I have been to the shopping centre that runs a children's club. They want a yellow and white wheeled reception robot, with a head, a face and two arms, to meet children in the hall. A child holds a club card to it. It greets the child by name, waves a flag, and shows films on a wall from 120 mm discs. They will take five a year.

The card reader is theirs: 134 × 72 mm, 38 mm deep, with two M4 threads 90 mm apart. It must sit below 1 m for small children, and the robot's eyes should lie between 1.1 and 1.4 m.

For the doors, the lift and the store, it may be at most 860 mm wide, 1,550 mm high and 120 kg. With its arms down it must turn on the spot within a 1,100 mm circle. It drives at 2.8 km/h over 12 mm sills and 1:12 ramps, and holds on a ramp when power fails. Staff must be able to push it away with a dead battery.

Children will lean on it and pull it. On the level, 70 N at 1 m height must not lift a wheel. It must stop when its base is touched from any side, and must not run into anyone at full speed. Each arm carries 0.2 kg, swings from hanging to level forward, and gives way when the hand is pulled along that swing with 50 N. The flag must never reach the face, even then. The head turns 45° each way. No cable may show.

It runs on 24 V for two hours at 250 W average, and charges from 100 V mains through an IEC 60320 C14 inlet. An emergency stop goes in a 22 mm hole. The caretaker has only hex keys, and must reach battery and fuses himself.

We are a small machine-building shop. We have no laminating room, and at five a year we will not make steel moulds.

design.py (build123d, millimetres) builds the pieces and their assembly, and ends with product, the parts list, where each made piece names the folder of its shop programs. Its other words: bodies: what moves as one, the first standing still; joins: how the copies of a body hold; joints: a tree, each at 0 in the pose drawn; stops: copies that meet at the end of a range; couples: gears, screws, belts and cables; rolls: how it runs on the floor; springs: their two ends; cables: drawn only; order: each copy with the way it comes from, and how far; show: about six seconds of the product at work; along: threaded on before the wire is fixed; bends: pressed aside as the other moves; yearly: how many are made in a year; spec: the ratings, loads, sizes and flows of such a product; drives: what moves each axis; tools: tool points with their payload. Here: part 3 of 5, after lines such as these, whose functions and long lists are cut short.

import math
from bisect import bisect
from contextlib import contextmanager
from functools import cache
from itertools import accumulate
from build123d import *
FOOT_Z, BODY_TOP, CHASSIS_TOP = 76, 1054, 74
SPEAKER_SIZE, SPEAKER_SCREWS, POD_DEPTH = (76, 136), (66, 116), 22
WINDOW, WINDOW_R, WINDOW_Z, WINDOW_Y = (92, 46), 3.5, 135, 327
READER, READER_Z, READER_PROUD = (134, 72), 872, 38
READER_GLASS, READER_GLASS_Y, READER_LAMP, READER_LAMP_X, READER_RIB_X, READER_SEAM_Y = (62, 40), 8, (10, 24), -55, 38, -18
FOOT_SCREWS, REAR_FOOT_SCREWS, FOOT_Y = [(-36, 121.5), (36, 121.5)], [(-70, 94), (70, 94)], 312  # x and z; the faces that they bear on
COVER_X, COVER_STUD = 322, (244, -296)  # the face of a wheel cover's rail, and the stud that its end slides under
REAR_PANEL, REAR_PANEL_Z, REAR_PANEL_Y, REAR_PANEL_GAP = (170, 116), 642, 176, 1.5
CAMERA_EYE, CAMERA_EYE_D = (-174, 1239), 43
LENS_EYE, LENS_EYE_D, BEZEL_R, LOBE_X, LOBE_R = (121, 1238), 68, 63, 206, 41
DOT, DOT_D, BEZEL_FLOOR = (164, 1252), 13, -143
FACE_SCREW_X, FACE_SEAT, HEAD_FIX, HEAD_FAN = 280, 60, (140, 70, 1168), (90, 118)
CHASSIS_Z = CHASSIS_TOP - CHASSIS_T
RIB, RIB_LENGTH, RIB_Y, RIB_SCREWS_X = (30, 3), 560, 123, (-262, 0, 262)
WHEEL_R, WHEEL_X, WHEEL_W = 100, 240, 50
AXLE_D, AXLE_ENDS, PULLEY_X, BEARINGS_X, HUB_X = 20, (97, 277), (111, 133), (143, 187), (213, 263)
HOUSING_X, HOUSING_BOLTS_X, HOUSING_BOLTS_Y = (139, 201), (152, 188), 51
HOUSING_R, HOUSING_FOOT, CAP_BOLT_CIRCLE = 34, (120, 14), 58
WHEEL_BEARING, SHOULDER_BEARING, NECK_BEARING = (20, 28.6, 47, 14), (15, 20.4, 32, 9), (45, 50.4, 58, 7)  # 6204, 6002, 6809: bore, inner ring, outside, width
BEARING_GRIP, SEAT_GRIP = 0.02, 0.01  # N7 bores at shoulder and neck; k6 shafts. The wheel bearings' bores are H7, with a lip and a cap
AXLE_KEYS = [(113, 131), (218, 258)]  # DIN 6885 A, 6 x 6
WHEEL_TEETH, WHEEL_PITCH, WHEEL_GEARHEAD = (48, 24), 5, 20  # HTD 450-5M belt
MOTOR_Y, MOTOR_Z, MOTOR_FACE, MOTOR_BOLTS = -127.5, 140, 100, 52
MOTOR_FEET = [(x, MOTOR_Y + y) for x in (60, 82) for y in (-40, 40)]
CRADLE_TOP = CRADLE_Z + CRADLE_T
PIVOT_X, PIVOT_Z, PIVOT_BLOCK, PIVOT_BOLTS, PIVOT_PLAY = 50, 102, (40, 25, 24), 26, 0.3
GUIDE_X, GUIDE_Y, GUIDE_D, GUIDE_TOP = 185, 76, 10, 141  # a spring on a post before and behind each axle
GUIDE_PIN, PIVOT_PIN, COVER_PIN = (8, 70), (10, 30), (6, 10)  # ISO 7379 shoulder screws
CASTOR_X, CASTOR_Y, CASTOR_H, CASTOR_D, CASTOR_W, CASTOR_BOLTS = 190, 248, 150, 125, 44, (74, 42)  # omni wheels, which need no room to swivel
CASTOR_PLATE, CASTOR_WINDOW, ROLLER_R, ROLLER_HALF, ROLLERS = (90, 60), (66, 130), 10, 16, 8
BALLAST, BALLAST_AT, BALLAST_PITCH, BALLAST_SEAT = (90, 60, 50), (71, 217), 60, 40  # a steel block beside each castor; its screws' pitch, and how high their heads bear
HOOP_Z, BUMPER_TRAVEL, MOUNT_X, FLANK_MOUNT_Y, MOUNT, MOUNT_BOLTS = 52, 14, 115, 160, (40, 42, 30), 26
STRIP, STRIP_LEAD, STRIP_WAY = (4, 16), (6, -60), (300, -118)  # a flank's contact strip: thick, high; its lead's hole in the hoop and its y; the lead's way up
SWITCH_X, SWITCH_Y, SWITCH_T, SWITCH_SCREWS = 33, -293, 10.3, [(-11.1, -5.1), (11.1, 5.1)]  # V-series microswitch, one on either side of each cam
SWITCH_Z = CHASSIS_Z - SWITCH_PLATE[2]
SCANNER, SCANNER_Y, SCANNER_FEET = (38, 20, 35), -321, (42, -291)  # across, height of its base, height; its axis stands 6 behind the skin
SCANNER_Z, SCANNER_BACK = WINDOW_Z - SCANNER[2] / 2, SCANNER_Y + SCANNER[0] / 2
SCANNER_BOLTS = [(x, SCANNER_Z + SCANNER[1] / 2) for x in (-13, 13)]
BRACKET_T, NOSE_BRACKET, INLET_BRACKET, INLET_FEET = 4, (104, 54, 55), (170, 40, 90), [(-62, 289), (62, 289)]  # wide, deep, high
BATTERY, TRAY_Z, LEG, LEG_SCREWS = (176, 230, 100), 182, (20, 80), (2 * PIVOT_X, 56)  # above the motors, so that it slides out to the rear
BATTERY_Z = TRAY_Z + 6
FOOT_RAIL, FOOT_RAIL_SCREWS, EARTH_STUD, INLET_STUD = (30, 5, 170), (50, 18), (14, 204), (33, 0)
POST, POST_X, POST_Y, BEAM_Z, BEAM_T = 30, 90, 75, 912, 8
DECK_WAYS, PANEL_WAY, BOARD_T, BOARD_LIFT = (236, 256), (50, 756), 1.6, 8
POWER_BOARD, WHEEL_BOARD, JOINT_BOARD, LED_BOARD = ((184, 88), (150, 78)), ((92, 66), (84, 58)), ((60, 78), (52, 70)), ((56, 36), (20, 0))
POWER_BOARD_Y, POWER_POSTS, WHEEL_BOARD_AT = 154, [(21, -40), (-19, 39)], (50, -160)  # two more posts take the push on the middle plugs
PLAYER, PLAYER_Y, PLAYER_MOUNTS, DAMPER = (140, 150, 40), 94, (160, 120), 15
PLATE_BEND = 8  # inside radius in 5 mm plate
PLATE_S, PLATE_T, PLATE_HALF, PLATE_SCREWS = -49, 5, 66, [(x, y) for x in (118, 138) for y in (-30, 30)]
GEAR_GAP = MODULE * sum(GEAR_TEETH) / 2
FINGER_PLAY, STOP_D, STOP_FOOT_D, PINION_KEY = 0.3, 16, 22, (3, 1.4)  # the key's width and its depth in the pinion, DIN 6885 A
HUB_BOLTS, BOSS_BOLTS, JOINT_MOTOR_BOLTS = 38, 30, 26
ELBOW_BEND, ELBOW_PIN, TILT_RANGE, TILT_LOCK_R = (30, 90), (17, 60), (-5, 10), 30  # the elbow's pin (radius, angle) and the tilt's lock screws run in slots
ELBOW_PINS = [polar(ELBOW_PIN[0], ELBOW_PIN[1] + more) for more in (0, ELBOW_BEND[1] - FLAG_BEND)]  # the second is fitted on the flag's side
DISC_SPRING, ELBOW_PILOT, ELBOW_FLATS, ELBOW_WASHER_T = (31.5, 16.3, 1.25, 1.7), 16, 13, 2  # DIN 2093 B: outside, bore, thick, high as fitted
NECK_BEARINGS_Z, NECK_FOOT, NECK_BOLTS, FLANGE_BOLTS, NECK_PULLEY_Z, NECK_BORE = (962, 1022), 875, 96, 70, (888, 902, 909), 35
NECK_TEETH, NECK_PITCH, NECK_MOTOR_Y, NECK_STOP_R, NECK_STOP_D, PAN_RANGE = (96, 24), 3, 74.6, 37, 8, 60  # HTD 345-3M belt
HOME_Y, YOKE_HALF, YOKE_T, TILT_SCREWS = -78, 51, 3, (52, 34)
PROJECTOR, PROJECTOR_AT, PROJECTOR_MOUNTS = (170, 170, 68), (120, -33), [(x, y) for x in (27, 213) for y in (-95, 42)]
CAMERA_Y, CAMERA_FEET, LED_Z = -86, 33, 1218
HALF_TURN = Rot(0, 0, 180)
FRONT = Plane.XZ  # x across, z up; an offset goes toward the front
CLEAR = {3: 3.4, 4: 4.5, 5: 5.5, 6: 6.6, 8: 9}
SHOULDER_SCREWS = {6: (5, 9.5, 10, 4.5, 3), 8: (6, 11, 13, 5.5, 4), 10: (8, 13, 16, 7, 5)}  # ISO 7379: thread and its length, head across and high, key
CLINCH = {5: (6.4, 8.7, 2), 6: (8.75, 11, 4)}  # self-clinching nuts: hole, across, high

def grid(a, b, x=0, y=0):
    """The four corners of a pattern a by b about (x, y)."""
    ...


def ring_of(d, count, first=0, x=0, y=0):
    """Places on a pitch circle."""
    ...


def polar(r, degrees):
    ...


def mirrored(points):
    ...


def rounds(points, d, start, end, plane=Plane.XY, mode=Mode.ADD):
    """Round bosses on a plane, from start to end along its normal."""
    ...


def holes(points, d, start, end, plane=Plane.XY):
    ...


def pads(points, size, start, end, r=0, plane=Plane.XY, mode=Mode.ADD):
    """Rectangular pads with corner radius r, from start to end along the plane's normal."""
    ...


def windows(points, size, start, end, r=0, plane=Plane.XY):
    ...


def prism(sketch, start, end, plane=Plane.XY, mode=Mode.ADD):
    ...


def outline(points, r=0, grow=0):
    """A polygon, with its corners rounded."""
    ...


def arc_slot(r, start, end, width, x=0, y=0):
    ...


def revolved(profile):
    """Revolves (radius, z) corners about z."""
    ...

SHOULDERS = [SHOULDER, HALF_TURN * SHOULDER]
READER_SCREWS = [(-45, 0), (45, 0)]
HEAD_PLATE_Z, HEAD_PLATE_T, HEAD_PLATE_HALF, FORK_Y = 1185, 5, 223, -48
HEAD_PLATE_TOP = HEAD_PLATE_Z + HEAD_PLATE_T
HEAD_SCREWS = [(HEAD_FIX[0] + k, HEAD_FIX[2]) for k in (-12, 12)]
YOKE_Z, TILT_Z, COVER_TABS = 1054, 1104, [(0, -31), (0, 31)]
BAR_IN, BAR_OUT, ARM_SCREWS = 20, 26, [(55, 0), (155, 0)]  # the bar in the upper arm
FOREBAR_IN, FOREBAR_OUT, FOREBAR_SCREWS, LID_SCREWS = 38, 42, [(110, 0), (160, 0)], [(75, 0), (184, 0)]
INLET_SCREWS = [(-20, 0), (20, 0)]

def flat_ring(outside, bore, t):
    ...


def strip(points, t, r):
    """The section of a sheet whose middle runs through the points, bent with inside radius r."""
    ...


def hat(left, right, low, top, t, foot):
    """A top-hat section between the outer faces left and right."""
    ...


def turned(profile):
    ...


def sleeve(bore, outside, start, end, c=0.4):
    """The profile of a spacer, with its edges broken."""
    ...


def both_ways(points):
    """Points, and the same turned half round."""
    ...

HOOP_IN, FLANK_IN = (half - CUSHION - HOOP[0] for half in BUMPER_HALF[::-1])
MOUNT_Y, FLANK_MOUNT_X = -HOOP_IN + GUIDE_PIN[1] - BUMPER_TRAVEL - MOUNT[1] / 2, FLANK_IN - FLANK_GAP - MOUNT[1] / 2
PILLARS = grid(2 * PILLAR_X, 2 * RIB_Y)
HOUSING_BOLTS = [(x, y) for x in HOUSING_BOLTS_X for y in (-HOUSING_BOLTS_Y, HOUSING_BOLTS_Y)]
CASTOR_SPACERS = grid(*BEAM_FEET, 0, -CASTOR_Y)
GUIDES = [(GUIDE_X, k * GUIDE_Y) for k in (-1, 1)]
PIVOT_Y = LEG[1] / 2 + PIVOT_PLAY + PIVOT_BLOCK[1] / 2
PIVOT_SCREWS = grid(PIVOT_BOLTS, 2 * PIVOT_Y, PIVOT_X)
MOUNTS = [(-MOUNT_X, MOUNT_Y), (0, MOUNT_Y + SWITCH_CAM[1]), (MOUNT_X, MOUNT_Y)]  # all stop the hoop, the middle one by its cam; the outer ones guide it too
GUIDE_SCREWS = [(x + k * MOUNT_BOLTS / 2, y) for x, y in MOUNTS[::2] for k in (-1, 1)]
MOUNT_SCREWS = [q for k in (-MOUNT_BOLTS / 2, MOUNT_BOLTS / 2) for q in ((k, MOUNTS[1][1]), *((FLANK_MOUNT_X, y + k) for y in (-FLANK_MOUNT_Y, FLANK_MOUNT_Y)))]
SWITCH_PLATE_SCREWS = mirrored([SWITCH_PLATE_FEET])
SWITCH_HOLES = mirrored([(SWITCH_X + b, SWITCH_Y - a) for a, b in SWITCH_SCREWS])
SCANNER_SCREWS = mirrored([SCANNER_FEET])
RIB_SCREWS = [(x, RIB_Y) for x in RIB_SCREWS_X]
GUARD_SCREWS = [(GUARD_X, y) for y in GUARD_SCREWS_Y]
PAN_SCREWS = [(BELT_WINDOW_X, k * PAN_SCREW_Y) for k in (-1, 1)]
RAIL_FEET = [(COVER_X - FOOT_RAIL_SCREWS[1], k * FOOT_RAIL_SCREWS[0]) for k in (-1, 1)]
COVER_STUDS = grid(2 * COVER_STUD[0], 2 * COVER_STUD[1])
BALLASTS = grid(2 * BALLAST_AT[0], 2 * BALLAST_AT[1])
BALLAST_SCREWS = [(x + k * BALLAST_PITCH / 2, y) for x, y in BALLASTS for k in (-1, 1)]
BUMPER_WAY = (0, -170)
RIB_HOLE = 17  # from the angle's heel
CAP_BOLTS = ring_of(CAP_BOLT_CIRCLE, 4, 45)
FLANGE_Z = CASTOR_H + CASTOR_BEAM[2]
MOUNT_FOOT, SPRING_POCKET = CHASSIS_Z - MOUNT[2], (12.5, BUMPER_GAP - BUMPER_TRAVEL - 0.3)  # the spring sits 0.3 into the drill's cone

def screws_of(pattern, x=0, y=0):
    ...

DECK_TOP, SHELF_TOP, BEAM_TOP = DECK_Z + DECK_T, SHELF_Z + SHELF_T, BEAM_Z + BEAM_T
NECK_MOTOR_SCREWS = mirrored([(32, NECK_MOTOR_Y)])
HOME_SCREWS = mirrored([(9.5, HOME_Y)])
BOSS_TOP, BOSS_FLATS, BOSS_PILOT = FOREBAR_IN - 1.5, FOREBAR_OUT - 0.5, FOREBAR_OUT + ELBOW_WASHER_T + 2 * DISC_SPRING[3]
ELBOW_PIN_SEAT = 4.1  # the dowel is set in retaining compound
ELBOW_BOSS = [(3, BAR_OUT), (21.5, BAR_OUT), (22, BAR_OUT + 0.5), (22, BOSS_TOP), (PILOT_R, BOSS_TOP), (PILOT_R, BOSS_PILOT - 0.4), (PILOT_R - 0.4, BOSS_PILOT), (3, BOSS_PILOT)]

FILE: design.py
def make_elbow_boss():
    with BuildPart() as p:
        revolved(ELBOW_BOSS)
        holes(ring_of(BOSS_BOLTS, 3), 4, BAR_OUT, BOSS_TOP)
        holes(ELBOW_PINS, ELBOW_PIN_SEAT, BAR_OUT, BOSS_TOP)
        windows(mirrored([(ELBOW_FLATS / 2 + 2, 0)]), (4, ELBOW_PILOT), BOSS_FLATS, BOSS_PILOT)
    return p.part


def make_elbow_disc():
    with BuildPart() as p:
        add(flat_ring(43, ELBOW_PILOT + 0.3, 1.5))
        holes(ELBOW_PINS, 4.2, 0, 1.5)
    return p.part


def make_elbow_washer():
    """The boss's flats hold it still, so that the forearm turns neither the springs nor the screw."""
    with BuildPart() as p:
        add(flat_ring(29, ELBOW_PILOT + 0.2, ELBOW_WASHER_T))
        pads(mirrored([(ELBOW_FLATS / 2 + 2.1, 0)]), (4, ELBOW_PILOT), 0, ELBOW_WASHER_T)
    return p.part


def make_elbow_cap():
    """It is screwed hard onto the boss, whose length gives the springs their 0.9 of squeeze."""
    return flat_ring(24, 6.4, ELBOW_WASHER_T)


def make_forearm_bar():
    with BuildPart() as p:
        with BuildSketch(Plane.XY.offset(FOREBAR_IN)) as s:
            Circle(25)
            Rectangle(FOREBAR_SCREWS[-1][0] + 13, 36, align=(Align.MIN, Align.CENTER))
            fillet([v for v in s.vertices() if abs(abs(v.Y) - 18) < 0.1], 10)
        extrude(amount=FOREBAR_OUT - FOREBAR_IN)
        holes([(0, 0)], ELBOW_PILOT + 0.2, FOREBAR_IN, FOREBAR_OUT)
        holes(LID_SCREWS[:1], 12.2, FOREBAR_IN, FOREBAR_OUT)
        holes(FOREBAR_SCREWS, CLEAR[4], FOREBAR_IN, FOREBAR_OUT)
        prism(arc_slot(ELBOW_PIN[0], *(ELBOW_PIN[1] + bend for bend in ELBOW_BEND), 4.3), FOREBAR_IN, FOREBAR_OUT, mode=Mode.SUBTRACT)
    return p.part


# ---------------------------------------------------------------- neck and head
NECK_HOUSING_TOP = NECK_BEARINGS_Z[1] + NECK_BEARING[3]


def neck_housing_profile():
    (low, high), r, top = NECK_BEARINGS_Z, (NECK_BEARING[2] - BEARING_GRIP) / 2, NECK_HOUSING_TOP
    return [(r + 0.5, BEAM_TOP - 5), (31.5, BEAM_TOP - 5), (32, BEAM_TOP - 4.5), (32, BEAM_TOP), (53.5, BEAM_TOP), (54, BEAM_TOP + 0.5), (54, BEAM_TOP + 5.5), (53.5, BEAM_TOP + 6), (36, BEAM_TOP + 6), (36, top - 0.5), (35.5, top),
            (r + 0.5, top), (r, top - 0.5), (r, high), (r - 1.5, high), (r - 1.5, low + NECK_BEARING[3]), (r, low + NECK_BEARING[3]), (r, low), (r + 0.5, low - 1)]


def make_neck_housing():
    with BuildPart() as p:
        revolved(neck_housing_profile())
        holes(ring_of(NECK_BOLTS, 4, 45), CLEAR[5], BEAM_TOP, BEAM_TOP + 6)
    return p.part


NECK_THREAD = (NECK_FOOT, NECK_PULLEY_Z[0] + 1)  # M45 x 1.5


def neck_tube_profile():
    r, bore = NECK_BEARING[0] / 2, NECK_BORE / 2
    return [(bore + 1, NECK_FOOT), (r - 1, NECK_FOOT), (r, NECK_FOOT + 1), (r, NECK_BEARINGS_Z[0] - 1), (r + SEAT_GRIP / 2, NECK_BEARINGS_Z[0]), (r + SEAT_GRIP / 2, NECK_HOUSING_TOP), (25, NECK_HOUSING_TOP), (25, YOKE_Z - 8), (41.5, YOKE_Z - 8), (42, YOKE_Z - 7.5), (42, YOKE_Z - 0.5), (41.5, YOKE_Z),
            (bore + 1, YOKE_Z), (bore, YOKE_Z - 1), (bore, NECK_FOOT + 1)]


def make_neck_tube():
    with BuildPart() as p:
        revolved(neck_tube_profile())
        holes(ring_of(FLANGE_BOLTS, 6), 5, YOKE_Z - 8, YOKE_Z)
        holes(COVER_TABS, 4, YOKE_Z - 8, YOKE_Z)
    return p.part


NECK_SPACER = sleeve(NECK_BEARING[0] + 0.2, 50, 0, NECK_BEARINGS_Z[1] - NECK_BEARINGS_Z[0] - NECK_BEARING[3], 0.3)


def make_neck_spacer():
    """One lies between the bearings, one between the lower bearing and the pulley."""
    return turned(NECK_SPACER)


def make_home_vane():
    with BuildPart() as p:
        with BuildSketch():
            Circle(62)
            add(outline([(0, 0), *(polar(120, a - 90) for a in (0, 35, PAN_RANGE + 10))]), mode=Mode.INTERSECT)
            Circle(33)
            Circle(NECK_BEARING[0] / 2 + 0.15, mode=Mode.SUBTRACT)
        extrude(amount=1)
    return p.part


def make_neck_motor_plate():
    with BuildPart() as p:
        pads([(0, NECK_MOTOR_Y)], (82, 36), BEAM_Z - 3, BEAM_Z, 6)
        holes([(0, NECK_MOTOR_Y)], 16.2, 0, BEAM_Z)
        holes(ring_of(JOINT_MOTOR_BOLTS, 4, 45, 0, NECK_MOTOR_Y), CLEAR[3], 0, BEAM_Z)
        windows(NECK_MOTOR_SCREWS, (4.5, 9), 0, BEAM_Z, 2.25)  # to tension the belt
    return p.part


def cheek(half, root, way):
    """A leg of the yoke or the tilt bracket from the side: square for its bend, then tapering to the tilt pin."""
    with BuildSketch() as s:
        with BuildLine():
            Polyline((16, TILT_Z), (half, root + way * 16), (half, root - way), (-half, root - way), (-half, root + way * 16), (-16, TILT_Z))
            ThreePointArc((-16, TILT_Z), (0, TILT_Z + way * 16), (16, TILT_Z))
        make_face()
    return s.sketch


def make_yoke():
    x, z = YOKE_HALF - YOKE_T / 2, YOKE_Z + YOKE_T / 2
    with BuildPart() as p:
        prism(strip([(-x, TILT_Z + 20), (-x, z), (x, z), (x, TILT_Z + 20)], YOKE_T, YOKE_T), -39, 39, FRONT)
        prism(cheek(39.5, YOKE_Z, 1), -60, 60, Plane.YZ, Mode.INTERSECT)
        holes([(0, 0)], NECK_BORE + 2, YOKE_Z, YOKE_Z + YOKE_T)
        holes(ring_of(FLANGE_BOLTS, 6), CLEAR[5], YOKE_Z, YOKE_Z + YOKE_T)
        holes(COVER_TABS, CLEAR[4], YOKE_Z, YOKE_Z + YOKE_T)
        holes([(0, TILT_Z)], 6.2, -60, 60, Plane.YZ)
        prism(arc_slot(TILT_LOCK_R, *(a - 90 for a in TILT_RANGE), 5.3, 0, TILT_Z), -60, 60, Plane.YZ, Mode.SUBTRACT)
    return p.part


TILT_HALF = YOKE_HALF - YOKE_T - 1.5
TILT_TAIL = 20  # width of the brackets' ends, which take the lock screws


def make_tilt_bracket():
    """One on either side: each is clamped to the yoke first, and slots in the head plate then take it where it stands."""
    x, z, lock = TILT_HALF - YOKE_T / 2, HEAD_PLATE_Z - YOKE_T / 2, TILT_Z - TILT_LOCK_R
    with BuildPart() as p:
        prism(strip([(TILT_SCREWS[0] / 2 - 8, z), (x, z), (x, lock - 20)], YOKE_T, YOKE_T), -26, 26, FRONT)
        with BuildSketch() as side:
            add(cheek(26.5, HEAD_PLATE_Z, -1))
            with Locations((0, TILT_Z - TILT_LOCK_R / 2)):
                SlotCenterToCenter(TILT_LOCK_R, TILT_TAIL, rotation=90)
        prism(side.sketch, -60, 60, Plane.YZ, Mode.INTERSECT)
        holes(grid(*TILT_SCREWS)[2:], CLINCH[5][0], z - 2, z + 2)
        holes([(0, TILT_Z)], CLINCH[6][0], -60, 60, Plane.YZ)
        holes([(0, lock)], CLINCH[5][0], -60, 60, Plane.YZ)
    return p.part


def make_tilt_disc():
    with BuildPart() as p:
        rounds([(0, 0)], 31, 0, 1.5)
        pads([(TILT_LOCK_R / 2, 0)], (TILT_LOCK_R + TILT_TAIL, TILT_TAIL), 0, 1.5, TILT_TAIL / 2)
        holes([(0, 0)], CLEAR[6], 0, 1.5)
        holes([(TILT_LOCK_R, 0)], CLEAR[5], 0, 1.5)
    return p.part


CAMERA_SCREWS = [(CAMERA_EYE[0] + k * CAMERA_FEET, CAMERA_Y) for k in (-1, 1)]
LED_FEET, LED_Y = mirrored([(9, -97)]), -115

def make_head_plate():
    back, t = HEAD_FIX[1], HEAD_PLATE_T
    with BuildPart() as p:
        prism(strip([(LED_Y, HEAD_PLATE_Z + t / 2), (back - t / 2, HEAD_PLATE_Z + t / 2), (back - t / 2, HEAD_FIX[2] - 9)], t, PLATE_BEND), -HEAD_PLATE_HALF, HEAD_PLATE_HALF, Plane.YZ)
        windows(mirrored([(200, back + 4)]), (70, 44), 1100, 1200, 4)
        fillet(p.edges().filter_by(Axis.Z).group_by(Axis.Y)[0], 10)
        holes([(0, 0)], 34, HEAD_PLATE_Z, HEAD_PLATE_TOP)
        windows(grid(*TILT_SCREWS), (CLEAR[5] + 2.5, CLEAR[5]), HEAD_PLATE_Z, HEAD_PLATE_TOP, CLEAR[5] / 2)
        holes(PROJECTOR_MOUNTS + CAMERA_SCREWS + LED_FEET, 4, HEAD_PLATE_Z, HEAD_PLATE_TOP)
        holes(mirrored(HEAD_SCREWS), CLEAR[4], -back, t - back, FRONT)
    return p.part


CAMERA_Z = CAMERA_EYE[1] - 20


def make_camera_bracket():
    x = CAMERA_EYE[0]
    with BuildPart() as p:
        prism(hat(x - CAMERA_FEET + 11, x + CAMERA_FEET - 11, HEAD_PLATE_TOP, CAMERA_Z, 2, 18), -CAMERA_Y - 20, -CAMERA_Y + 20, FRONT)
        windows(CAMERA_SCREWS, (4.5, 10), 1100, 1300, 2.25)  # to aim the camera
        holes([(x, CAMERA_Y)], CLEAR[6], 1100, 1300)
    return p.part


LED_SCREWS = screws_of(LED_BOARD[1], 0, LED_Z)


def make_led_bracket():
    with BuildPart() as p:
        prism(strip([(LED_Y + 26, HEAD_PLATE_TOP + 1.5), (LED_Y + 1.5, HEAD_PLATE_TOP + 1.5), (LED_Y + 1.5, LED_Z + 8)], 3, 3), -16, 16, Plane.YZ)
        holes(LED_FEET, CLEAR[4], 1100, 1300)
        holes(LED_SCREWS, 3, 100, 130, FRONT)
    return p.part


# ---------------------------------------------------------------- bare boards
def bare_board(size, pattern, posts=()):
    with BuildPart() as p:
        pads([(0, 0)], size, 0, BOARD_T)
        holes([*screws_of(pattern), *posts], 3.2, 0, BOARD_T)
    return p.part


def make_power_board():
    return bare_board(*POWER_BOARD, POWER_POSTS)


def make_wheel_driver():
    return bare_board(*WHEEL_BOARD)


def make_joint_driver():
    return bare_board(*JOINT_BOARD)


def make_led_board():
    return bare_board(*LED_BOARD)


# ---------------------------------------------------------------- standard parts
SCREW_HEADS = {3: (5.5, 3, 2.5), 4: (7, 4, 3), 5: (8.5, 5, 4), 6: (10, 6, 5), 8: (13, 8, 6)}  # ISO 4762: across, high, key
BUTTON_HEADS = {3: (5.7, 1.65, 2), 4: (7.6, 2.2, 2.5), 5: (9.5, 2.75, 3), 6: (10.5, 3.3, 4)}  # ISO 7380
PAN_HEADS = {2.9: (5.5, 2.4), 3.5: (6.6, 2.9)}
WASHERS = {4: (9, 4.3, 0.8), 5: (10, 5.3, 1), 6: (12, 6.4, 1.6), 16: (30, 17, 3)}  # ISO 7089


def hexagon(across, start, end, mode=Mode.ADD):
    with BuildSketch(Plane.XY.offset(start)) as s:
        RegularPolygon(across / 2, 6, major_radius=False)
    extrude(s.sketch, end - start, mode=mode)


def make_screw(d, length):
    head, high, key = SCREW_HEADS[d]
    with BuildPart() as p:
        rounds([(0, 0)], head, 0, high)
        rounds([(0, 0)], d, -length, 0)
        hexagon(key, high * 0.45, high, Mode.SUBTRACT)
    return p.part


def domed_head(head, high, top):
    return [(head / 2, 0), (head / 2, high * 0.2), ((head + top) / 4 + head / 25, high * 0.7), (top / 2, high), (0, high)]


def make_button_screw(d, length):
    head, high, key = BUTTON_HEADS[d]
    with BuildPart() as p:
        revolved([(0, -length), (d / 2, -length), (d / 2, 0), *domed_head(head, high, 1.3 * key)])
        hexagon(key, high * 0.35, high, Mode.SUBTRACT)
    return p.part


def make_tapping_screw(d, length):
    head, high = PAN_HEADS[d]
    with BuildPart() as p:
        revolved([(0, -length), (0.1 * d, -length), (d / 2, 0.8 * d - length), (d / 2, 0), (head / 2, 0), (head / 2, 0.6 * high), (head / 3, high), (0, high)])
        for size in ((d, 0.7), (0.7, d)):
            windows([(0, 0)], size, high / 2, high)
    return p.part


def make_set_screw(d, length):
    with BuildPart() as p:
        revolved([(0, -length), (0.38 * d, -length), (d / 2, 0.12 * d - length), (d / 2, 0), (0, 0)])
        hexagon(d / 2, -2, 0, Mode.SUBTRACT)
    return p.part


def make_washer(d):
    return flat_ring(*WASHERS[d])


def make_nut(d, across, high):
    with BuildPart() as p:
        hexagon(across, 0, high)
        holes([(0, 0)], d, 0, high)
    return p.part


def make_locknut(d, outside, high, face):
    """DIN 981, bearing with its narrow face on z = 0."""
    with BuildPart() as p:
        revolved([(d / 2, 0), (face / 2, 0), (outside / 2, high / 4), (outside / 2, high), (d / 2, high)])
        for size, turn in (((4, 4), 0), ((4, 4), 90)):
            windows(ring_of(outside, 2, turn), size, 0, high)
    return p.part


INSERTS = {4: 6}  # thread: length


def make_insert(d):
    return turned([(d / 2, -INSERTS[d]), (d / 2 + 0.5, -INSERTS[d]), (d / 2 + 0.5, 0), (d / 2, 0)])


def make_clinch_nut(d):
    hole, across, high = CLINCH[d]
    return turned([(d / 2, -0.9), (hole / 2 - 0.02, -0.9), (hole / 2 - 0.02, 0), (across / 2, 0), (across / 2, high), (d / 2, high)])


def make_dowel(d, length):
    return turned([(0, 0), (d / 2 - 0.4, 0), (d / 2, 0.4), (d / 2, length - 0.4), (d / 2 - 0.4, length), (0, length)])


def make_key(size, length):
    """DIN 6885 A; it lies along z, with its underside on x = 0."""
    with BuildPart() as p:
        pads([(0, length / 2)], (size, length), 0, size, size / 2, Plane.YZ)
    return p.part


def make_inner_ring(bearing):
    return turned(sleeve(*bearing[:2], 0, bearing[3], 0.3))


def make_outer_ring(bearing):
    return turned(sleeve(bearing[1] + 0.6, bearing[2], 0, bearing[3], 0.3))


def make_disc_spring(outside, bore, t, fitted):
    """DIN 2093, as squeezed; its wide edge stands on z = 0."""
    r, big, rise = bore / 2, outside / 2, fitted - t
    return turned([(r, rise), (r + 1, rise), (big - 1, 0), (big, 0), (big, t), (big - 1, t), (r + 1, fitted), (r, fitted)])


def make_grommet(hole, bore, t=6):
    """Pushed into its hole in a plate of thickness t, where its bead catches."""
    r = hole / 2
    return turned([(bore / 2, -2), (r - 0.4, -2), (r + 0.5, -0.5), (r + 0.5, 0), (r, 0), (r, t), (r + 1.5, t), (r + 1.5, t + 1.5), (bore / 2, t + 1.5)])


STUDS = {3: 6, 4: 8}  # thread: length of a spacer's stud; its hole is as deep for M3 and 1 deeper for M4


def make_spacer(d, length):
    with BuildPart() as p:
        hexagon(SCREW_HEADS[d][0], 0, length)
        rounds([(0, 0)], d, -STUDS[d], 0)
        holes([(0, 0)], d, length - STUDS[d] - (d - 3), length)
    return p.part


def make_shoulder_screw(d, length):
    thread, tip, head, high, key = SHOULDER_SCREWS[d]
    with BuildPart() as p:
        revolved([(0, -length - tip), (thread / 2, -length - tip), (thread / 2, -length), (d / 2, -length), (d / 2, 0), (head / 2, 0), (head / 2, high), (0, high)])
        hexagon(key, 0.4 * high, high, Mode.SUBTRACT)
    return p.part


def make_damper():
    with BuildPart() as p:
        rounds([(0, 0)], DAMPER, 0, DAMPER)
        rounds([(0, 0)], 4, -6, 0)
        holes([(0, 0)], 4, DAMPER - 6, DAMPER)
    return p.part


# ---------------------------------------------------------------- bought drive parts
# A motor with its gearhead, from the face: diameter, ends of gearhead, motor, brake and encoder, shaft and its length, pilot, bolt circle, screws, the motor's thread and shaft
WHEEL_DRIVE = (62, (-60, -170, -202, -224), (14, 34), 40, MOTOR_BOLTS, 5, 52, 10)
JOINT_DRIVE = (32, (-43, -100, -100, -116), (8, 23), 16, JOINT_MOTOR_BOLTS, 3, 27, 4)
SPIGOT, SUN = 4, (5, 15)  # lengths from the motor's face
RELEASE_ARM = (50, 135)  # radius and angle at which the cable pulls the brake's lever


def make_gearhead(drive):
    d, ends, (shaft, _), pilot, bolts, thread, spigot, _ = drive
    bore, wall = shaft / 2 + 0.03, -2.6 * thread
    with BuildPart() as p:
        revolved([(bore, 2), (pilot / 2, 2), (pilot / 2, 0), (d / 2, 0), (d / 2, ends[0]), (spigot / 2, ends[0]), (spigot / 2, wall), (bore, wall)])
        holes(ring_of(bolts, 4, 45), thread, -2.2 * thread, 0)
    return p.part


def make_output_shaft(drive):
    """With its planet carrier; its key is DIN 6885 A, 5 x 5 x 20 or 3 x 3 x 16."""
    d, ends, (shaft, length), _, _, thread, _, inner = drive
    top, sun, (low, high) = -2.6 * thread - 0.2, inner + 0.3, (ends[0] + z for z in SUN)
    with BuildPart() as p:
        revolved([(0, length), (shaft / 2, length), (shaft / 2, top), (0.4 * d, top), (0.4 * d, low), (sun, low), (sun, high + 0.3), (0, high + 0.3)])
        if drive is WHEEL_DRIVE:
            pads([(0, 21)], (5, 20), 4, 9, 2.5, Plane.YZ)
        else:
            pads([(0, 14)], (PINION_KEY[0], 16), 2.2, 5.2, PINION_KEY[0] / 2, Plane.YZ)
    return p.part


def make_sun_pinion(drive):
    return turned(sleeve(drive[7], 2 * drive[7], *(drive[1][0] + z for z in SUN), 0.3))


def make_motor(drive):
    d, (front, back, _, _) = drive[:2]
    bore, shield, spigot = drive[7] / 2 + 0.03, d / 6, drive[6] / 2
    with BuildPart() as p:
        revolved([(bore, front + SPIGOT), (spigot, front + SPIGOT), (spigot, front), (d / 2 - 1, front), (d / 2 - 1, back), (bore, back), (bore, back + shield), (d / 3, back + shield), (d / 3, front - shield), (bore, front - shield)])
        pads([(2 - d / 2, 0)], (6, d / 3), back + 2, back + 2 + d / 4, 1)
    return p.part


def make_rotor(drive):
    d, (front, back, _, end) = drive[:2]
    r, iron, shield = drive[7] / 2, d / 3 - 0.4, d / 6 + 0.2
    return turned([(0, front + SUN[1]), (r, front + SUN[1]), (r, front - shield), (iron, front - shield), (iron, back + 2.4 * shield), (2.2 * r, back + 2.4 * shield), (2.2 * r, back + shield), (r, back + shield), (r, end + 4), (0, end + 4)])


def make_brake():
    d, (_, front, back, _) = WHEEL_DRIVE[:2]
    with BuildPart() as p:
        rounds([(0, 0)], d - 2, back, front)
        arm = outline([(0, -5), (RELEASE_ARM[0] + 5, -5), (RELEASE_ARM[0] + 5, 5), (0, 5)], 3).rotate(Axis.Z, RELEASE_ARM[1])
        prism(arm, front - 8, front - 5)  # the release lever
        prism(arm, back, back + 4)  # the stop for the cable's sheath
        holes([polar(*RELEASE_ARM)], 2, back, back + 4)
        holes([(0, 0)], WHEEL_DRIVE[7] + 1, back, front)
    return p.part


def make_encoder(drive):
    d, (_, _, front, back) = drive[:2]
    with BuildPart() as p:
        rounds([(0, 0)], 0.8 * d, back, front)
        pads([(-0.4 * d, 0)], (8, d / 3), back + 2, front - 6, 1)
        holes([(0, 0)], drive[7] + 1, back + 3, front)
    return p.part


def pulley_r(teeth, pitch):
    return teeth * pitch / (2 * math.pi) - {3: 0.38, 5: 0.57}[pitch]


def toothed(teeth, pitch, start, end):
    """An HTD pulley's teeth, between its flanges."""
    r, flange = pulley_r(teeth, pitch), 0.3 * pitch
    with BuildSketch() as s:
        Circle(r)
        with PolarLocations(r - 0.12 * pitch, teeth):
            Circle(0.3 * pitch, mode=Mode.SUBTRACT)
    prism(s.sketch, start, end)
    rounds([(0, 0)], 2 * r + 1.4 * pitch, start, start + flange)
    rounds([(0, 0)], 2 * r + 1.4 * pitch, end - flange, end)


def bored(d, start, end, key=0):
    r = d / 2 + 0.01
    revolve(Plane.XZ * outline([(0, start), (r + 0.4, start), (r, start + 0.4), (r, end - 0.4), (r + 0.4, end), (0, end)]), Axis.Z, mode=Mode.SUBTRACT)
    if key:
        windows([(d / 4 + key / 4, 0)], ((d + key) / 2 - 0.2, key), start, end)


def make_wheel_pulley():
    with BuildPart() as p:
        toothed(WHEEL_TEETH[0], WHEEL_PITCH, *PULLEY_X)
        bored(AXLE_D, *PULLEY_X, 6)
    return p.part


MOTOR_HUB = (4.5, PULLEY_X[0] - MOTOR_FACE)


def make_motor_pulley():
    end = PULLEY_X[1] - MOTOR_FACE
    with BuildPart() as p:
        toothed(WHEEL_TEETH[1], WHEEL_PITCH, MOTOR_HUB[1], end)
        rounds([(0, 0)], 28, *MOTOR_HUB)
        bored(WHEEL_DRIVE[2][0], MOTOR_HUB[0], end, 5)
        holes([(0, sum(MOTOR_HUB) / 2)], 4, -14, 0, Plane.YZ)
    return p.part


NECK_SCREW_Z = sum(NECK_PULLEY_Z[1:]) / 2


def make_neck_pulley():
    low, high, hub = NECK_PULLEY_Z
    with BuildPart() as p:
        toothed(NECK_TEETH[0], NECK_PITCH, low, high)
        rounds([(0, 0)], 60, high, hub)
        bored(NECK_BEARING[0], low, hub)
        holes([(0, -NECK_STOP_R)], NECK_STOP_D, low, high)
        holes([(0, NECK_SCREW_Z)], 4, 0, 30, Plane.YZ)
    return p.part


def make_neck_pinion():
    low, high, hub = NECK_PULLEY_Z
    with BuildPart() as p:
        toothed(NECK_TEETH[1], NECK_PITCH, low, high)
        rounds([(0, 0)], 18, high, hub - 0.5)
        bored(JOINT_DRIVE[2][0], low, hub - 0.5, PINION_KEY[0])
        holes([(0, NECK_SCREW_Z)], 4, -9, 0, Plane.YZ)
    return p.part


def make_belt(teeth, pitch, to, middle):
    """Round a pulley at the origin and a smaller one at to; its teeth are left out."""
    gap, way, (big, small) = math.hypot(*to), math.degrees(math.atan2(to[1], to[0])), (pulley_r(n, pitch) for n in teeth)
    turn = math.degrees(math.acos((big - small) / gap))
    with BuildPart() as p:
        for grow, mode in ((0.4 * pitch, Mode.ADD), (0.01, Mode.SUBTRACT)):
            near, far = ([Vector(*at) + Vector(*polar(r + grow, way + a)) for a in angles] for at, r, angles in (((0, 0), big, (turn, 180, -turn)), (to, small, (-turn, 0, turn))))
            with BuildSketch() as s:
                with BuildLine():
                    ThreePointArc(*near)
                    Line(near[-1], far[0])
                    ThreePointArc(*far)
                    Line(far[-1], near[0])
                make_face()
            prism(s.sketch, middle - 1.5 * pitch, middle + 1.5 * pitch, mode=mode)
    return p.part


TREAD = (WHEEL_X - WHEEL_W / 2, WHEEL_X + WHEEL_W / 2)


def make_wheel_hub():
    (a, b), (u, v), rim = HUB_X, TREAD, WHEEL_R - 15
    with BuildPart() as p:
        revolved([(0, a), (22, a), (24, WHEEL_X - 5), (rim - 6, WHEEL_X - 5), (rim - 4, u), (rim, u), (rim, v), (rim - 4, v), (rim - 6, WHEEL_X + 5), (24, WHEEL_X + 5), (22, b), (0, b)])
        bored(AXLE_D, a, b, 6)
        holes(ring_of(104, 6), 34, a, b)
    return p.part


def make_tyre():
    with BuildPart() as p:
        rounds([(0, 0)], 2 * WHEEL_R, *TREAD)
        fillet(p.edges().filter_by(GeomType.CIRCLE), 6)
        holes([(0, 0)], 2 * (WHEEL_R - 15), *TREAD)
    return p.part


def make_castor_fork():
    top, r, inside = CASTOR_H - 3, CASTOR_D / 2, CASTOR_W / 2 + 1
    with BuildPart() as p:
        pads([(0, 0)], CASTOR_PLATE, top, CASTOR_H, 6)
        for x in (-inside - 3, inside):
            prism(outline([(-28, top), (-12, r - 12), (12, r - 12), (28, top)]), x, x + 3, Plane.YZ)
        rounds([(0, r)], 10, -inside - 7, inside + 7, Plane.YZ)
        holes(grid(*CASTOR_BOLTS), CLEAR[6], top, CASTOR_H)
    return p.part


def make_castor_wheel():
    """About z. Two staggered rows of rollers let it run sideways; they are drawn fast on their pins."""
    r, half = CASTOR_D / 2, CASTOR_W / 2
    end = math.sqrt(r ** 2 - ROLLER_HALF ** 2) - r + ROLLER_R
    with BuildPart() as roller:
        with BuildSketch():
            with BuildLine():
                ThreePointArc((end, -ROLLER_HALF), (ROLLER_R, 0), (end, ROLLER_HALF))
                Polyline((end, ROLLER_HALF), (2, ROLLER_HALF), (2, ROLLER_HALF + 2), (0, ROLLER_HALF + 2), (0, -ROLLER_HALF - 2), (2, -ROLLER_HALF - 2), (2, -ROLLER_HALF), (end, -ROLLER_HALF))
            make_face()
        revolve(axis=Axis.Y)
    seats = [Rot(0, 0, 180 * k / ROLLERS) * Pos(r - ROLLER_R, 0, (-1) ** k * (half - ROLLER_R)) for k in range(2 * ROLLERS)]
    with BuildPart() as p:
        rounds([(0, 0)], CASTOR_D - 8, -half, half)
        rounds([(0, 0)], 28, -half - 0.8, half + 0.8)
        with Locations(*seats):
            with Locations((ROLLER_R / 2, 0)):
                Box(3 * ROLLER_R + 1, 2 * ROLLER_HALF + 1, 2 * ROLLER_R + 1, mode=Mode.SUBTRACT)
            add(roller.part)
        holes([(0, 0)], 10.1, -half - 1, half + 1)
    return p.part


# ---------------------------------------------------------------- bought electrics but for the reader
def make_unit(unit, fins=0):
    """A case on a flange of 2 mm, with a row of sockets on top of its rear end."""
    (w, d, h), flange, pattern, _ = unit
    with BuildPart() as p:
        pads([(0, 0)], flange, 0, 2, 3)
        pads([(0, 0)], (w, d), 0, h - 8, 3)
        pads([(0, d / 2 - 11)], (w - 12, 14), h - 8, h, 1)
        if fins:
            pads([((k - (fins - 1) / 2) * (w - 12) / (fins - 1), -13) for k in range(fins)], (2.5, d - 34), h - 8, h)
        holes(screws_of(pattern), CLEAR[4], 0, 2)
    return p.part


BATTERY_SOCKET = (-56, 60, 24)  # across, above its floor, proud


def make_battery():
    (w, d, h), (x, z, proud) = BATTERY, BATTERY_SOCKET
    with BuildPart() as p:
        pads([(0, 0)], (w, d), 0, h, 5)
        fillet(p.edges().group_by(Axis.Z)[-1], 3)
        pads([(x, z)], (36, 16), -d / 2 - proud, -d / 2, 2, FRONT)  # SB50 socket
        pads([(-x, h / 2)], (16, 84), -d / 2 - 28, -d / 2, 4, FRONT)  # handle
        windows([(d / 2 + 10, h / 2)], (20, 68), 40, 70, 4, Plane.YZ)
    return p.part


def make_battery_strap():
    """25 mm webbing round the battery and its tray, with the buckle at the rear."""
    y, top = BATTERY[1] / 2, BATTERY_Z + BATTERY[2]
    loop = [(-y, TRAY_Z), (y, TRAY_Z), (y, top), (-y, top)]
    with BuildPart() as p:
        prism(outline(loop, 1.5, 1.5), -12.5, 12.5, Plane.YZ)
        pads([(0, (TRAY_Z + top) / 2)], (32, 44), -y - 12, -y - 0.5, 3, FRONT)
        prism(outline(loop), -20, 20, Plane.YZ, Mode.SUBTRACT)
    return p.part


def lugs(points, x=0):
    pads([(px - math.copysign(3, px - x), py) for px, py in points], (20, 16), 0, 2, 4)
    holes(points, CLEAR[4], 0, 2)


def make_disc_player():
    w, d, h = PLAYER
    with BuildPart() as p:
        pads([(0, 0)], (w, d), 0, h, 2)
        lugs(grid(*PLAYER_MOUNTS))
        windows([(0, h / 2)], (124, 3), -d / 2, 10 - d / 2, 1.5, FRONT)
    return p.part


PROJECTOR_Z = HEAD_PLATE_TOP + DAMPER


def make_projector():
    (w, d, h), (x, y) = PROJECTOR, PROJECTOR_AT
    lens = [(LENS_EYE[0], LENS_EYE[1] - PROJECTOR_Z)]
    with BuildPart() as p:
        pads([(x, y)], (w, d), 0, h, 8)
        fillet(p.edges().group_by(Axis.Z)[-1], 5)
        lugs(PROJECTOR_MOUNTS, x)
        rounds(lens, LENS_EYE_D - 3, -y, -BEZEL_FLOOR - 2, FRONT)
        holes(lens, LENS_EYE_D - 14, -BEZEL_FLOOR - 8, -BEZEL_FLOOR, FRONT)
        windows([(x + 9 * k, h / 2) for k in range(-7, 3)], (4, 40), -y - d / 2, 3 - y - d / 2, 2, FRONT)
    return p.part


def make_camera():
    eye = [(0, CAMERA_EYE[1] - CAMERA_Z)]
    with BuildPart() as p:
        pads([(0, 0)], (40, 50), 0, 40, 3)
        rounds(eye, 32, 20, 58, FRONT)
        holes(eye, 24, 54, 58, FRONT)
        holes([(0, 0)], 6, 0, 8)
    return p.part


def make_reader():
    w, h = READER
    with BuildPart() as p:
        with BuildSketch() as s:
            with BuildLine():
                Polyline((-w / 2, h / 2 - 14), (-w / 2, -h / 2), (w / 2, -h / 2), (w / 2, h / 2 - 14))
                ThreePointArc((w / 2, h / 2 - 14), (0, h / 2), (-w / 2, h / 2 - 14))
            make_face()
            fillet(s.vertices(), 8)
        extrude(amount=READER_PROUD)
        fillet(p.edges().group_by(Axis.Z)[-1], 5)
        windows([(0, READER_GLASS_Y)], READER_GLASS, READER_PROUD - 4, READER_PROUD, 4)
        windows([(READER_LAMP_X, READER_GLASS_Y - 2)], READER_LAMP, READER_PROUD - 4, READER_PROUD, 3)
        pads(mirrored([(READER_RIB_X, READER_GLASS_Y)]), (6, READER_GLASS[1] - 4), READER_PROUD - 1, READER_PROUD + 1.5, 3)
        with BuildSketch(Plane.XY.offset(READER_PROUD - 4)):  # the seam under the window, which bows down
            with BuildLine():
                seam = SagittaArc((-w / 2 - 2, READER_SEAM_Y + 2), (w / 2 + 2, READER_SEAM_Y + 2), -3)
            SlotArc(seam, 4)
        extrude(amount=4, mode=Mode.SUBTRACT)
        holes(READER_SCREWS, 4, 0, 9)
    return p.part


def make_reader_glass():
    with BuildPart() as p:
        pads([(0, READER_GLASS_Y)], READER_GLASS, READER_PROUD - 4, READER_PROUD - 2, 4)
        rounds([(0, READER_GLASS_Y - 8)], 16, READER_PROUD - 2, READER_PROUD - 1)
    return p.part


def make_reader_lamp():
    with BuildPart() as p:
        pads([(READER_LAMP_X, READER_GLASS_Y - 2)], READER_LAMP, READER_PROUD - 4, READER_PROUD - 0.5, 3)
    return p.part


def make_scanner():
    across, base, high = SCANNER
    r = across / 2
    with BuildPart() as p:
        revolved([(0, 0), (r, 0), (r, base), (r - 1.5, base), (r - 1.5, high - 2), (r - 3.5, high), (0, high)])
        pads([(0, r / 2)], (across, r), 0, base)
        holes([(x, z - SCANNER_Z) for x, z in SCANNER_BOLTS], 3, -r, 6 - r, FRONT)
    return p.part


def make_speaker():
    w, h = SPEAKER_SIZE
    with BuildPart() as p:
        pads([(0, 0)], (w + 6, h + 6), -2, 0, w / 2 + 3)
        rounds(grid(*SPEAKER_SCREWS), 10, -2, 0)
        for top, low, less, mode in ((-2, -22, 10, Mode.ADD), (0, -18, 16, Mode.SUBTRACT)):
            with BuildSketch(Plane.XY.offset(top)) as rim:
                Ellipse((w - less) / 2, (h - less) / 2)
            with BuildSketch(Plane.XY.offset(low)) as coil:
                Ellipse(29 - less, 30 - less)
            loft([rim.sketch, coil.sketch], mode=mode)
        rounds([(0, 0)], 54, -36, -22)
        holes(grid(*SPEAKER_SCREWS), 3.2, -2, 0)
    return p.part


FAN_T = 25


def make_fan(size, pattern, hole):
    with BuildPart() as p:
        pads([(0, 0)], (size, size), 0, FAN_T, 4)
        holes([(0, 0)], size - 4, 0, FAN_T)
        holes(grid(pattern, pattern), hole, 0, FAN_T)
        rounds([(0, 0)], 0.42 * size, 0, FAN_T - 2)
        for strut in ((size - 2, 3), (3, size - 2)):
            pads([(0, 0)], strut, 0, 3)
        for k in range(7):
            with Locations(Rot(0, 0, 360 * k / 7) * Pos(0.3 * size, 0, 14) * Rot(50, 0, 0)):
                Box(0.28 * size, 0.24 * size, 1)
    return p.part


def make_bumper_switch():
    with BuildPart() as p:
        pads([(0, 0)], (27.8, 15.9), 0, SWITCH_T, 2)
        pads([(-6, 11), (4, 11)], (0.8, 8), 2.7, 7.5)
        holes(SWITCH_SCREWS, 3.1, 0, SWITCH_T)
    return p.part


def make_switch_lever():
    """A leaf with a crest, which the cam presses in by 4. A V-series switch opens with the crest 17.5 to 19.9 from its far screw."""
    with BuildPart() as p:
        prism(strip([(-8, -7.95), (-8, -10), (15, -12.5), (19, -16), (23, -12.5)], 0.4, 0.4), 2.7, 7.5)
    return p.part


def make_home_sensor():
    with BuildPart() as p:
        pads([(0, 0)], (26, 8), -5, 5, 2)
        pads([(0, 11)], (7, 22), -5, 5)
        windows([(0, 18)], (7, 12), -2, 3)
        holes(mirrored([(HOME_SCREWS[0][0], 0)]), 3.2, -5, 5)
    return p.part


def make_pot():
    """Its bush stands on z = 0."""
    return turned([(0, -15), (11, -15), (11, 0), (5, 0), (5, 6), (3.03, 6), (3.03, -8), (6, -8), (6, -11), (0, -11)])


def make_pot_shaft():
    return turned([(0, -10.8), (5.8, -10.8), (5.8, -8.2), (2.99, -8.2), (2.99, 18), (0, 18)])


def make_panel_switch():
    """IEC 60947-5-1 D22; the panel's face is z = 0."""
    return turned([(0, -14), (11, -14), (11, 0), (14.5, 0), (14.5, 5), (13, 6), (0, 6)])


STOP_BLOCK, MAIN_BLOCK = (30, 40, 43), (46, 46, 58)  # wide, high, its end behind the panel's face


def make_contact_block(size):
    """It clips on from behind, after the nut."""
    with BuildPart() as p:
        pads([(0, 0)], size[:2], -size[2], -9, 3)
        holes([(0, 0)], 22, -14, -9)
    return p.part


def make_stop_knob():
    return turned([(0, 6), (8, 6), (8, 12), (20, 14), (20, 19), (14, 23), (0, 24)])


def make_pull_knob():
    return turned([(0, 6), (5, 6), (5, 18), (14, 21), (14, 26), (11, 28), (0, 28)])


def make_switch_knob():
    with BuildPart() as p:
        rounds([(0, 0)], 22, 6, 10)
        pads([(0, 0)], (6, 22), 10, 22, 2)
    return p.part


def make_inlet():
    """IEC 60320 C14."""
    with BuildPart() as p:
        pads([(0, 0)], (50, 22), 0, 3, 6)
        pads([(0, 0)], (27, 19.5), -20, 0, 2)
        windows([(0, 0)], (24, 16), -14, 3, 3)
        pads([(-7, -2), (7, -2), (0, 2)], (2, 4), -14, -1)
        holes(INLET_SCREWS, 3.2, 0, 3)
    return p.part


# ---------------------------------------------------------------- where each copy goes, and in what order
PLACES, BODIES, JOINS, STEPS = {}, {"base": []}, [], [[]]
HERE, FLIP, TO_X = Location(), Rot(180, 0, 0), Rot(0, 90, 0)
SIDES, HANDED = [HERE, HALF_TURN], ["left", "right"]
UP, DOWN, OUT, AHEAD, BEHIND = (0, 0, 1), (0, 0, -1), (1, 0, 0), (0, -1, 0), (0, 1, 0)
AXLE = Pos(0, 0, WHEEL_R) * TO_X  # z runs out along the axle, x down
MOTOR = Pos(MOTOR_FACE, MOTOR_Y, MOTOR_Z) * TO_X * Rot(0, 0, 90)  # its terminals and brake release face outward
PAN_MOTOR = Pos(0, NECK_MOTOR_Y, BEAM_Z) * FLIP * Rot(0, 0, 90)
ARM_MOTORS = [frame * Pos(GEAR_GAP, 0, PLATE_S) * Rot(0, 0, turn) for frame, turn in zip(SHOULDERS, (90, -90))]
POST_FACE = FRONT.offset(POST_Y + POST / 2).location
INLET = FRONT.location * Pos(0, WINDOW_Z, FOOT_Y)
SERVICE = HALF_TURN * FRONT.offset(REAR_PANEL_Y).location
CASTORS = grid(2 * CASTOR_X, 2 * CASTOR_Y)


def point(frame, *at):
    return [round(v, 3) for v in (frame * Pos(*at)).position]


def direction(frame, way=UP):
    return [round(v, 5) for v in (frame * Pos(way)).position - frame.position]


def fit(name, *places, body="base"):
    """Gives copies of a piece their places and their body, and returns their names."""
    first = len(PLACES.setdefault(name, []))
    PLACES[name] += places
    names = [f"{name}-{first + k + 1}" for k in range(len(places))]
    BODIES.setdefault(body, []).extend(names)
    return names


def step(names, frame=HERE, way=UP, travel=300, **words):
    STEPS[-1].append({"put": names, **(words or {"from": direction(frame, way), "travel": travel})})
    return names


def put(name, places=HERE, way=UP, travel=300, body="base", join=None):
    """One step: the copies come in from way, in their own frame. join: how, and to which copy."""
    places = places if isinstance(places, list) else [places]
    names = step(fit(name, *places, body=body), places[0], way, travel)
    JOINS.extend([n, other, join[0]] for n in names for other in (join[1:] if join else ()))
    return names[0]


def spread(frame, points, z, below=False):
    return [frame * Pos(x, y, z) * (FLIP if below else HERE) for x, y in points]


def fasten(name, frame, points, z, below=False, body="base", join=None):
    """Screws, washers, spacers or inserts at points of a frame, bearing on the level z."""
    return put(name, spread(frame, points, z, below), UP, 45, body, join)


def lock(d, length, frame, z, reach, body, turn=0):
    """A set screw on the frame's x axis, with its tip at reach."""
    put(f"Set screw M{d}x{length}", frame * Rot(0, 0, turn) * Pos(reach + length, 0, z) * TO_X, UP, 25, body)


@contextmanager
def group(name, frame=HERE, way=UP, travel=400, **words):
    """What is built aside, and then brought in as one."""
    STEPS.append([])
    yield
    steps = STEPS.pop()
    STEPS[-1].append({"group": name, "steps": steps})
    step([f"@{name}"], frame, way, travel, **words)


def bearing(name, place, way, housing, still, turning):
    """housing: the copy that it is pressed into, or None where a cap holds it."""
    rings = step(fit(f"{name} outer ring", place, body=still) + fit(f"{name} inner ring", place, body=turning), place, way, 120)
    if housing:
        JOINS.append([rings[0], housing, "press"])
    return rings[1]


def gearmotor(kind, place, name, turn=0, on="base"):
    """The sun pinion is pressed on while the rotor's bare tail stands on the anvil; brake, encoder and gearhead follow."""
    with group(f"{name} gearmotor", place, DOWN, 150):
        _, rotor = step(fit(f"{kind} motor", place, body=on) + fit(f"{kind} rotor", place, body=f"{name} rotor"))
        put(f"{kind} sun pinion", place, body=f"{name} rotor", join=("press", rotor))
        for part in (*["brake"] * (kind == "Wheel"), "encoder"):
            put(f"{kind} {part}", place, DOWN, body=on)
        step(fit(f"{kind} gearhead", place, body=on) + fit(f"{kind} output shaft", place * Rot(0, 0, turn), body=f"{name} drive"), place)


def board(name, place, pattern, posts=()):
    fasten("Spacer M3x8", place, [*screws_of(pattern), *posts], 0)
    put(name, place * Pos(0, 0, BOARD_LIFT), UP, 120)
    fasten("Screw M3x6", place, [*screws_of(pattern), *posts], BOARD_LIFT + BOARD_T)


def build_axle(axle, wheel, cradle):
    put("Axle housing", axle, body=cradle)
    rings = [bearing("Wheel bearing", axle * Pos(0, 0, BEARINGS_X[0]), UP, None, cradle, wheel)]
    put("Outer spacer", axle, body=cradle)
    put("Inner spacer", axle, body=wheel)
    rings += [bearing("Wheel bearing", axle * Pos(0, 0, BEARINGS_X[1]), UP, None, cradle, wheel)]
    put("Bearing cap", axle, body=cradle)
    fasten("Screw M4x10", axle, CAP_BOLTS, HOUSING_X[1] + 3, body=cradle)
    put("Axle", axle, body=wheel, join=("press", *rings))
    put("Pulley spacer", axle, DOWN, body=wheel)
    for start, end in AXLE_KEYS:
        put(f"Key 6x{end - start}", axle * Pos(AXLE_D / 2 - 3.5, 0, start), OUT, 100, wheel)
    put("Wheel pulley", axle, DOWN, body=wheel)
    step(fit("Wheel hub", axle, body=wheel) + fit("Tyre", axle, body=wheel), axle)
    for z, way in ((PULLEY_X[0], -1), (HUB_X[1], 1)):
        fasten("Washer M16", axle, [(0, 0)], z, way < 0, wheel)
        fasten("Axle nut", axle, [(0, 0)], z + way * WASHERS[16][2], way < 0, wheel)


def build_wheel_drive(side, hand):
    axle, motor, wheel, cradle, guides = side * AXLE, side * MOTOR, f"{hand} wheel", f"{hand} cradle", spread(side, GUIDES, 0)
    put("Guide post", guides)
    fasten("Screw M6x16", side, GUIDES, CHASSIS_Z, True)
    with group(f"{hand} drive unit"):
        put("Drive cradle", side, body=cradle)
        put("Pivot block", spread(side, [(PIVOT_X, k * PIVOT_Y) for k in (-1, 1)], 0), body=cradle)
        fasten("Screw M5x30", side, PIVOT_SCREWS, CRADLE_TOP + PIVOT_BLOCK[2], body=cradle)
        put("Battery leg", side * Pos(PIVOT_X, 0))
        for end in SIDES:
            fasten("Pivot pin", side * Pos(PIVOT_X, 0) * end * FRONT.location, [(0, PIVOT_Z)], LEG[1] / 2 + PIVOT_PIN[1])
        with group(f"{hand} wheel unit"):
            build_axle(axle, wheel, cradle)
        fasten("Screw M6x20", side, HOUSING_BOLTS, CRADLE_TOP + HOUSING_FOOT[1], body=cradle)
        with group(f"{hand} wheel motor"):
            put("Motor bracket", side, body=cradle)
            gearmotor("Wheel", motor, wheel, on=cradle)
            fasten("Screw M5x12", motor, ring_of(MOTOR_BOLTS, 4, 45), 4, body=cradle)
            put("Motor pulley", motor, body=f"{wheel} drive")
            lock(4, 6, motor, sum(MOTOR_HUB) / 2, WHEEL_DRIVE[2][0] / 2, f"{wheel} drive", 180)
        step(fit("Wheel belt", axle, body=cradle), in_place="wound")
        fasten("Washer M5", side, MOTOR_FEET, CRADLE_TOP + 4, body=cradle)
        fasten("Screw M5x10", side, MOTOR_FEET, CRADLE_TOP + 5, body=cradle)
        put("Belt guard", side, body=cradle)
        fasten("Screw M4x6", side, GUARD_SCREWS, CRADLE_TOP + 1.5, body=cradle)
    fasten("Screw M6x20", side, grid(*LEG_SCREWS)[2:], CHASSIS_Z, True)
    put("Wheel spring", spread(side, GUIDES, CRADLE_TOP))
    put("Spring cap", guides)
    fasten("Screw M6x16", side, GUIDES, GUIDE_TOP + 5)
    put("Belt pan", side, DOWN)
    fasten("Screw M4x6", side, PAN_SCREWS, CHASSIS_Z - 1.5, True)


def build_castor(at):
    k = CASTORS.index(at) + 1
    step(fit("Castor fork", Pos(at)) + fit("Castor wheel", Pos(*at, CASTOR_D / 2) * TO_X, body=f"castor {k} wheel"), way=DOWN)
    fasten("Screw M6x10", Pos(at), grid(*CASTOR_BOLTS), CASTOR_H - 3, True)


def build_castors():
    put("Castor spacer", spread(HERE, both_ways(CASTOR_SPACERS), 0))
    for end, y in (("front", -CASTOR_Y), ("rear", CASTOR_Y)):
        with group(f"{end} castors"):
            put("Castor beam", Pos(0, y))
            for x in (CASTOR_X, -CASTOR_X):
                build_castor((x, y))
    fasten("Screw M6x90", HERE, both_ways(CASTOR_SPACERS), FLANGE_Z)


BUMPER_SEATS = [side * Pos(x, -HOOP_IN, HOOP_Z) * Rot(-90, 0, 0) for side in SIDES for x in (-MOUNT_X, MOUNT_X)]  # z runs inward


SWITCH_SEATS = [Pos(0, 0, SWITCH_Z - SWITCH_T / 2) * Rot(0, turn, 0) * Pos(SWITCH_X, SWITCH_Y, -SWITCH_T / 2) * Rot(0, 0, -90) for turn in (0, 180)]  # the second lies on its back

def build_bumper():
    """The guides' screws are tightened last, with each cam centred between its switches and the hoop run through its stroke."""
    put("Switch plate", SIDES, DOWN)
    fasten("Washer M5", HERE, both_ways(SWITCH_PLATE_SCREWS), SWITCH_Z, True)
    fasten("Screw M5x12", HERE, both_ways(SWITCH_PLATE_SCREWS), SWITCH_Z - WASHERS[5][2], True)
    for side in SIDES:
        for seat in SWITCH_SEATS:
            step(fit("Bumper switch", side * seat) + fit("Switch lever", side * seat), way=DOWN)
    fasten("Screw M3x14", HERE, both_ways(SWITCH_HOLES), SWITCH_Z - SWITCH_T, True)
    with group("bumper", way=DOWN):
        hoop = put("Bumper hoop", body="bumper")
        for side, half in zip(SIDES, (hoop, put("Bumper hoop", HALF_TURN, AHEAD, body="bumper", join=("weld", hoop)))):
            put("Switch cam", side, body="bumper", join=("weld", half))
        for seat, side, x in zip(BUMPER_SEATS, (HERE, HERE, HALF_TURN, HALF_TURN), (-MOUNT_X, MOUNT_X) * 2):
            put("Bumper spring", seat, UP, 100)
            put("Bumper mount", side * Pos(x, MOUNT_Y), BEHIND, 100)
            put("Guide pin", seat * Pos(0, 0, GUIDE_PIN[1]), UP, 100, "bumper")
        for side in SIDES:
            put("Contact strip", side, OUT, 450, "bumper", ("glue", "Bumper hoop-1", "Bumper hoop-2"))
        for k, side in enumerate(SIDES, 1):
            put("Bumper cushion", side, AHEAD, 450, "bumper", ("glue", f"Bumper hoop-{k}"))
    flanks = [Pos(FLANK_MOUNT_X, y) * Rot(0, 0, 90) for y in (-FLANK_MOUNT_Y, FLANK_MOUNT_Y)]  # clear of the hoop, until a push from the side bends it onto them
    put("Bumper mount", [side * place for place in (Pos(MOUNTS[1]), *flanks) for side in SIDES], DOWN)
    fasten("Screw M5x35", HERE, both_ways(MOUNT_SCREWS), MOUNT_FOOT, True)
    put("Nut plate", spread(HERE, both_ways(MOUNTS[::2]), CHASSIS_TOP))
    fasten("Screw M5x45", HERE, both_ways(GUIDE_SCREWS), MOUNT_FOOT, True)


def build_base():
    put("Chassis plate")
    fasten("Grommet 14x10", HERE, both_ways([BUMPER_WAY, STRIP_WAY]), CHASSIS_Z)
    put("Chassis rib", [side * Pos(0, RIB_Y + RIB_HOLE, CHASSIS_Z) * FLIP for side in SIDES])
    fasten("Screw M6x10", HERE, both_ways(RIB_SCREWS), CHASSIS_Z - RIB[1], True)
    for side, hand in zip(SIDES, HANDED):
        build_wheel_drive(side, hand)
    build_bumper()
    put("Nose bracket")
    with group("scanner"):
        put("Scanner bracket")
        put("Scanner", Pos(0, SCANNER_Y, SCANNER_Z))
        fasten("Screw M3x6", FRONT.location, SCANNER_BOLTS, -SCANNER_BACK - 2, True)
    fasten("Screw M4x10", HERE, SCANNER_SCREWS, CHASSIS_TOP + BRACKET_T + 2)
    put("Battery tray")
    fasten("Button screw M5x12", HERE, grid(*LEG_SCREWS), TRAY_Z + 2)
    put("Battery pad", join=("glue", "Battery tray-1"))
    put("Foot rail", [side * Pos(COVER_X, 0, CHASSIS_TOP) * Rot(0, 0, 90) for side in SIDES])
    fasten("Screw M5x10", HERE, both_ways(RAIL_FEET), CHASSIS_TOP + FOOT_RAIL[1])
    fasten("Cover stud", HERE, COVER_STUDS, CHASSIS_TOP + COVER_PIN[1])
    fasten("Toothed washer", HERE, [EARTH_STUD], CHASSIS_TOP)
    fasten("Screw M4x6", HERE, [EARTH_STUD], CHASSIS_TOP + WASHERS[4][2])
    with group("inlet"):
        inlet = HALF_TURN * INLET
        put("Inlet plate", HALF_TURN)
        put("Mains inlet", inlet)
        fasten("Button screw M3x6", inlet, INLET_SCREWS, 3)
        fasten("Button screw M4x10", inlet, [INLET_STUD], 0)
        fasten("Toothed washer", inlet, [INLET_STUD], -BRACKET_T, True)
        fasten("Earth nut", inlet, [INLET_STUD], -BRACKET_T - WASHERS[4][2], True)
    fasten("Screw M5x10", HERE, INLET_FEET, CHASSIS_TOP + BRACKET_T)
    put("Ballast block", spread(HERE, BALLASTS, CHASSIS_TOP))
    fasten("Screw M5x45", HERE, BALLAST_SCREWS, CHASSIS_TOP + BALLAST_SEAT)
    build_castors()
    put("Deck pillar", spread(HERE, PILLARS, 0))
    fasten("Screw M8x25", HERE, PILLARS, CHASSIS_Z - RIB[1], True)
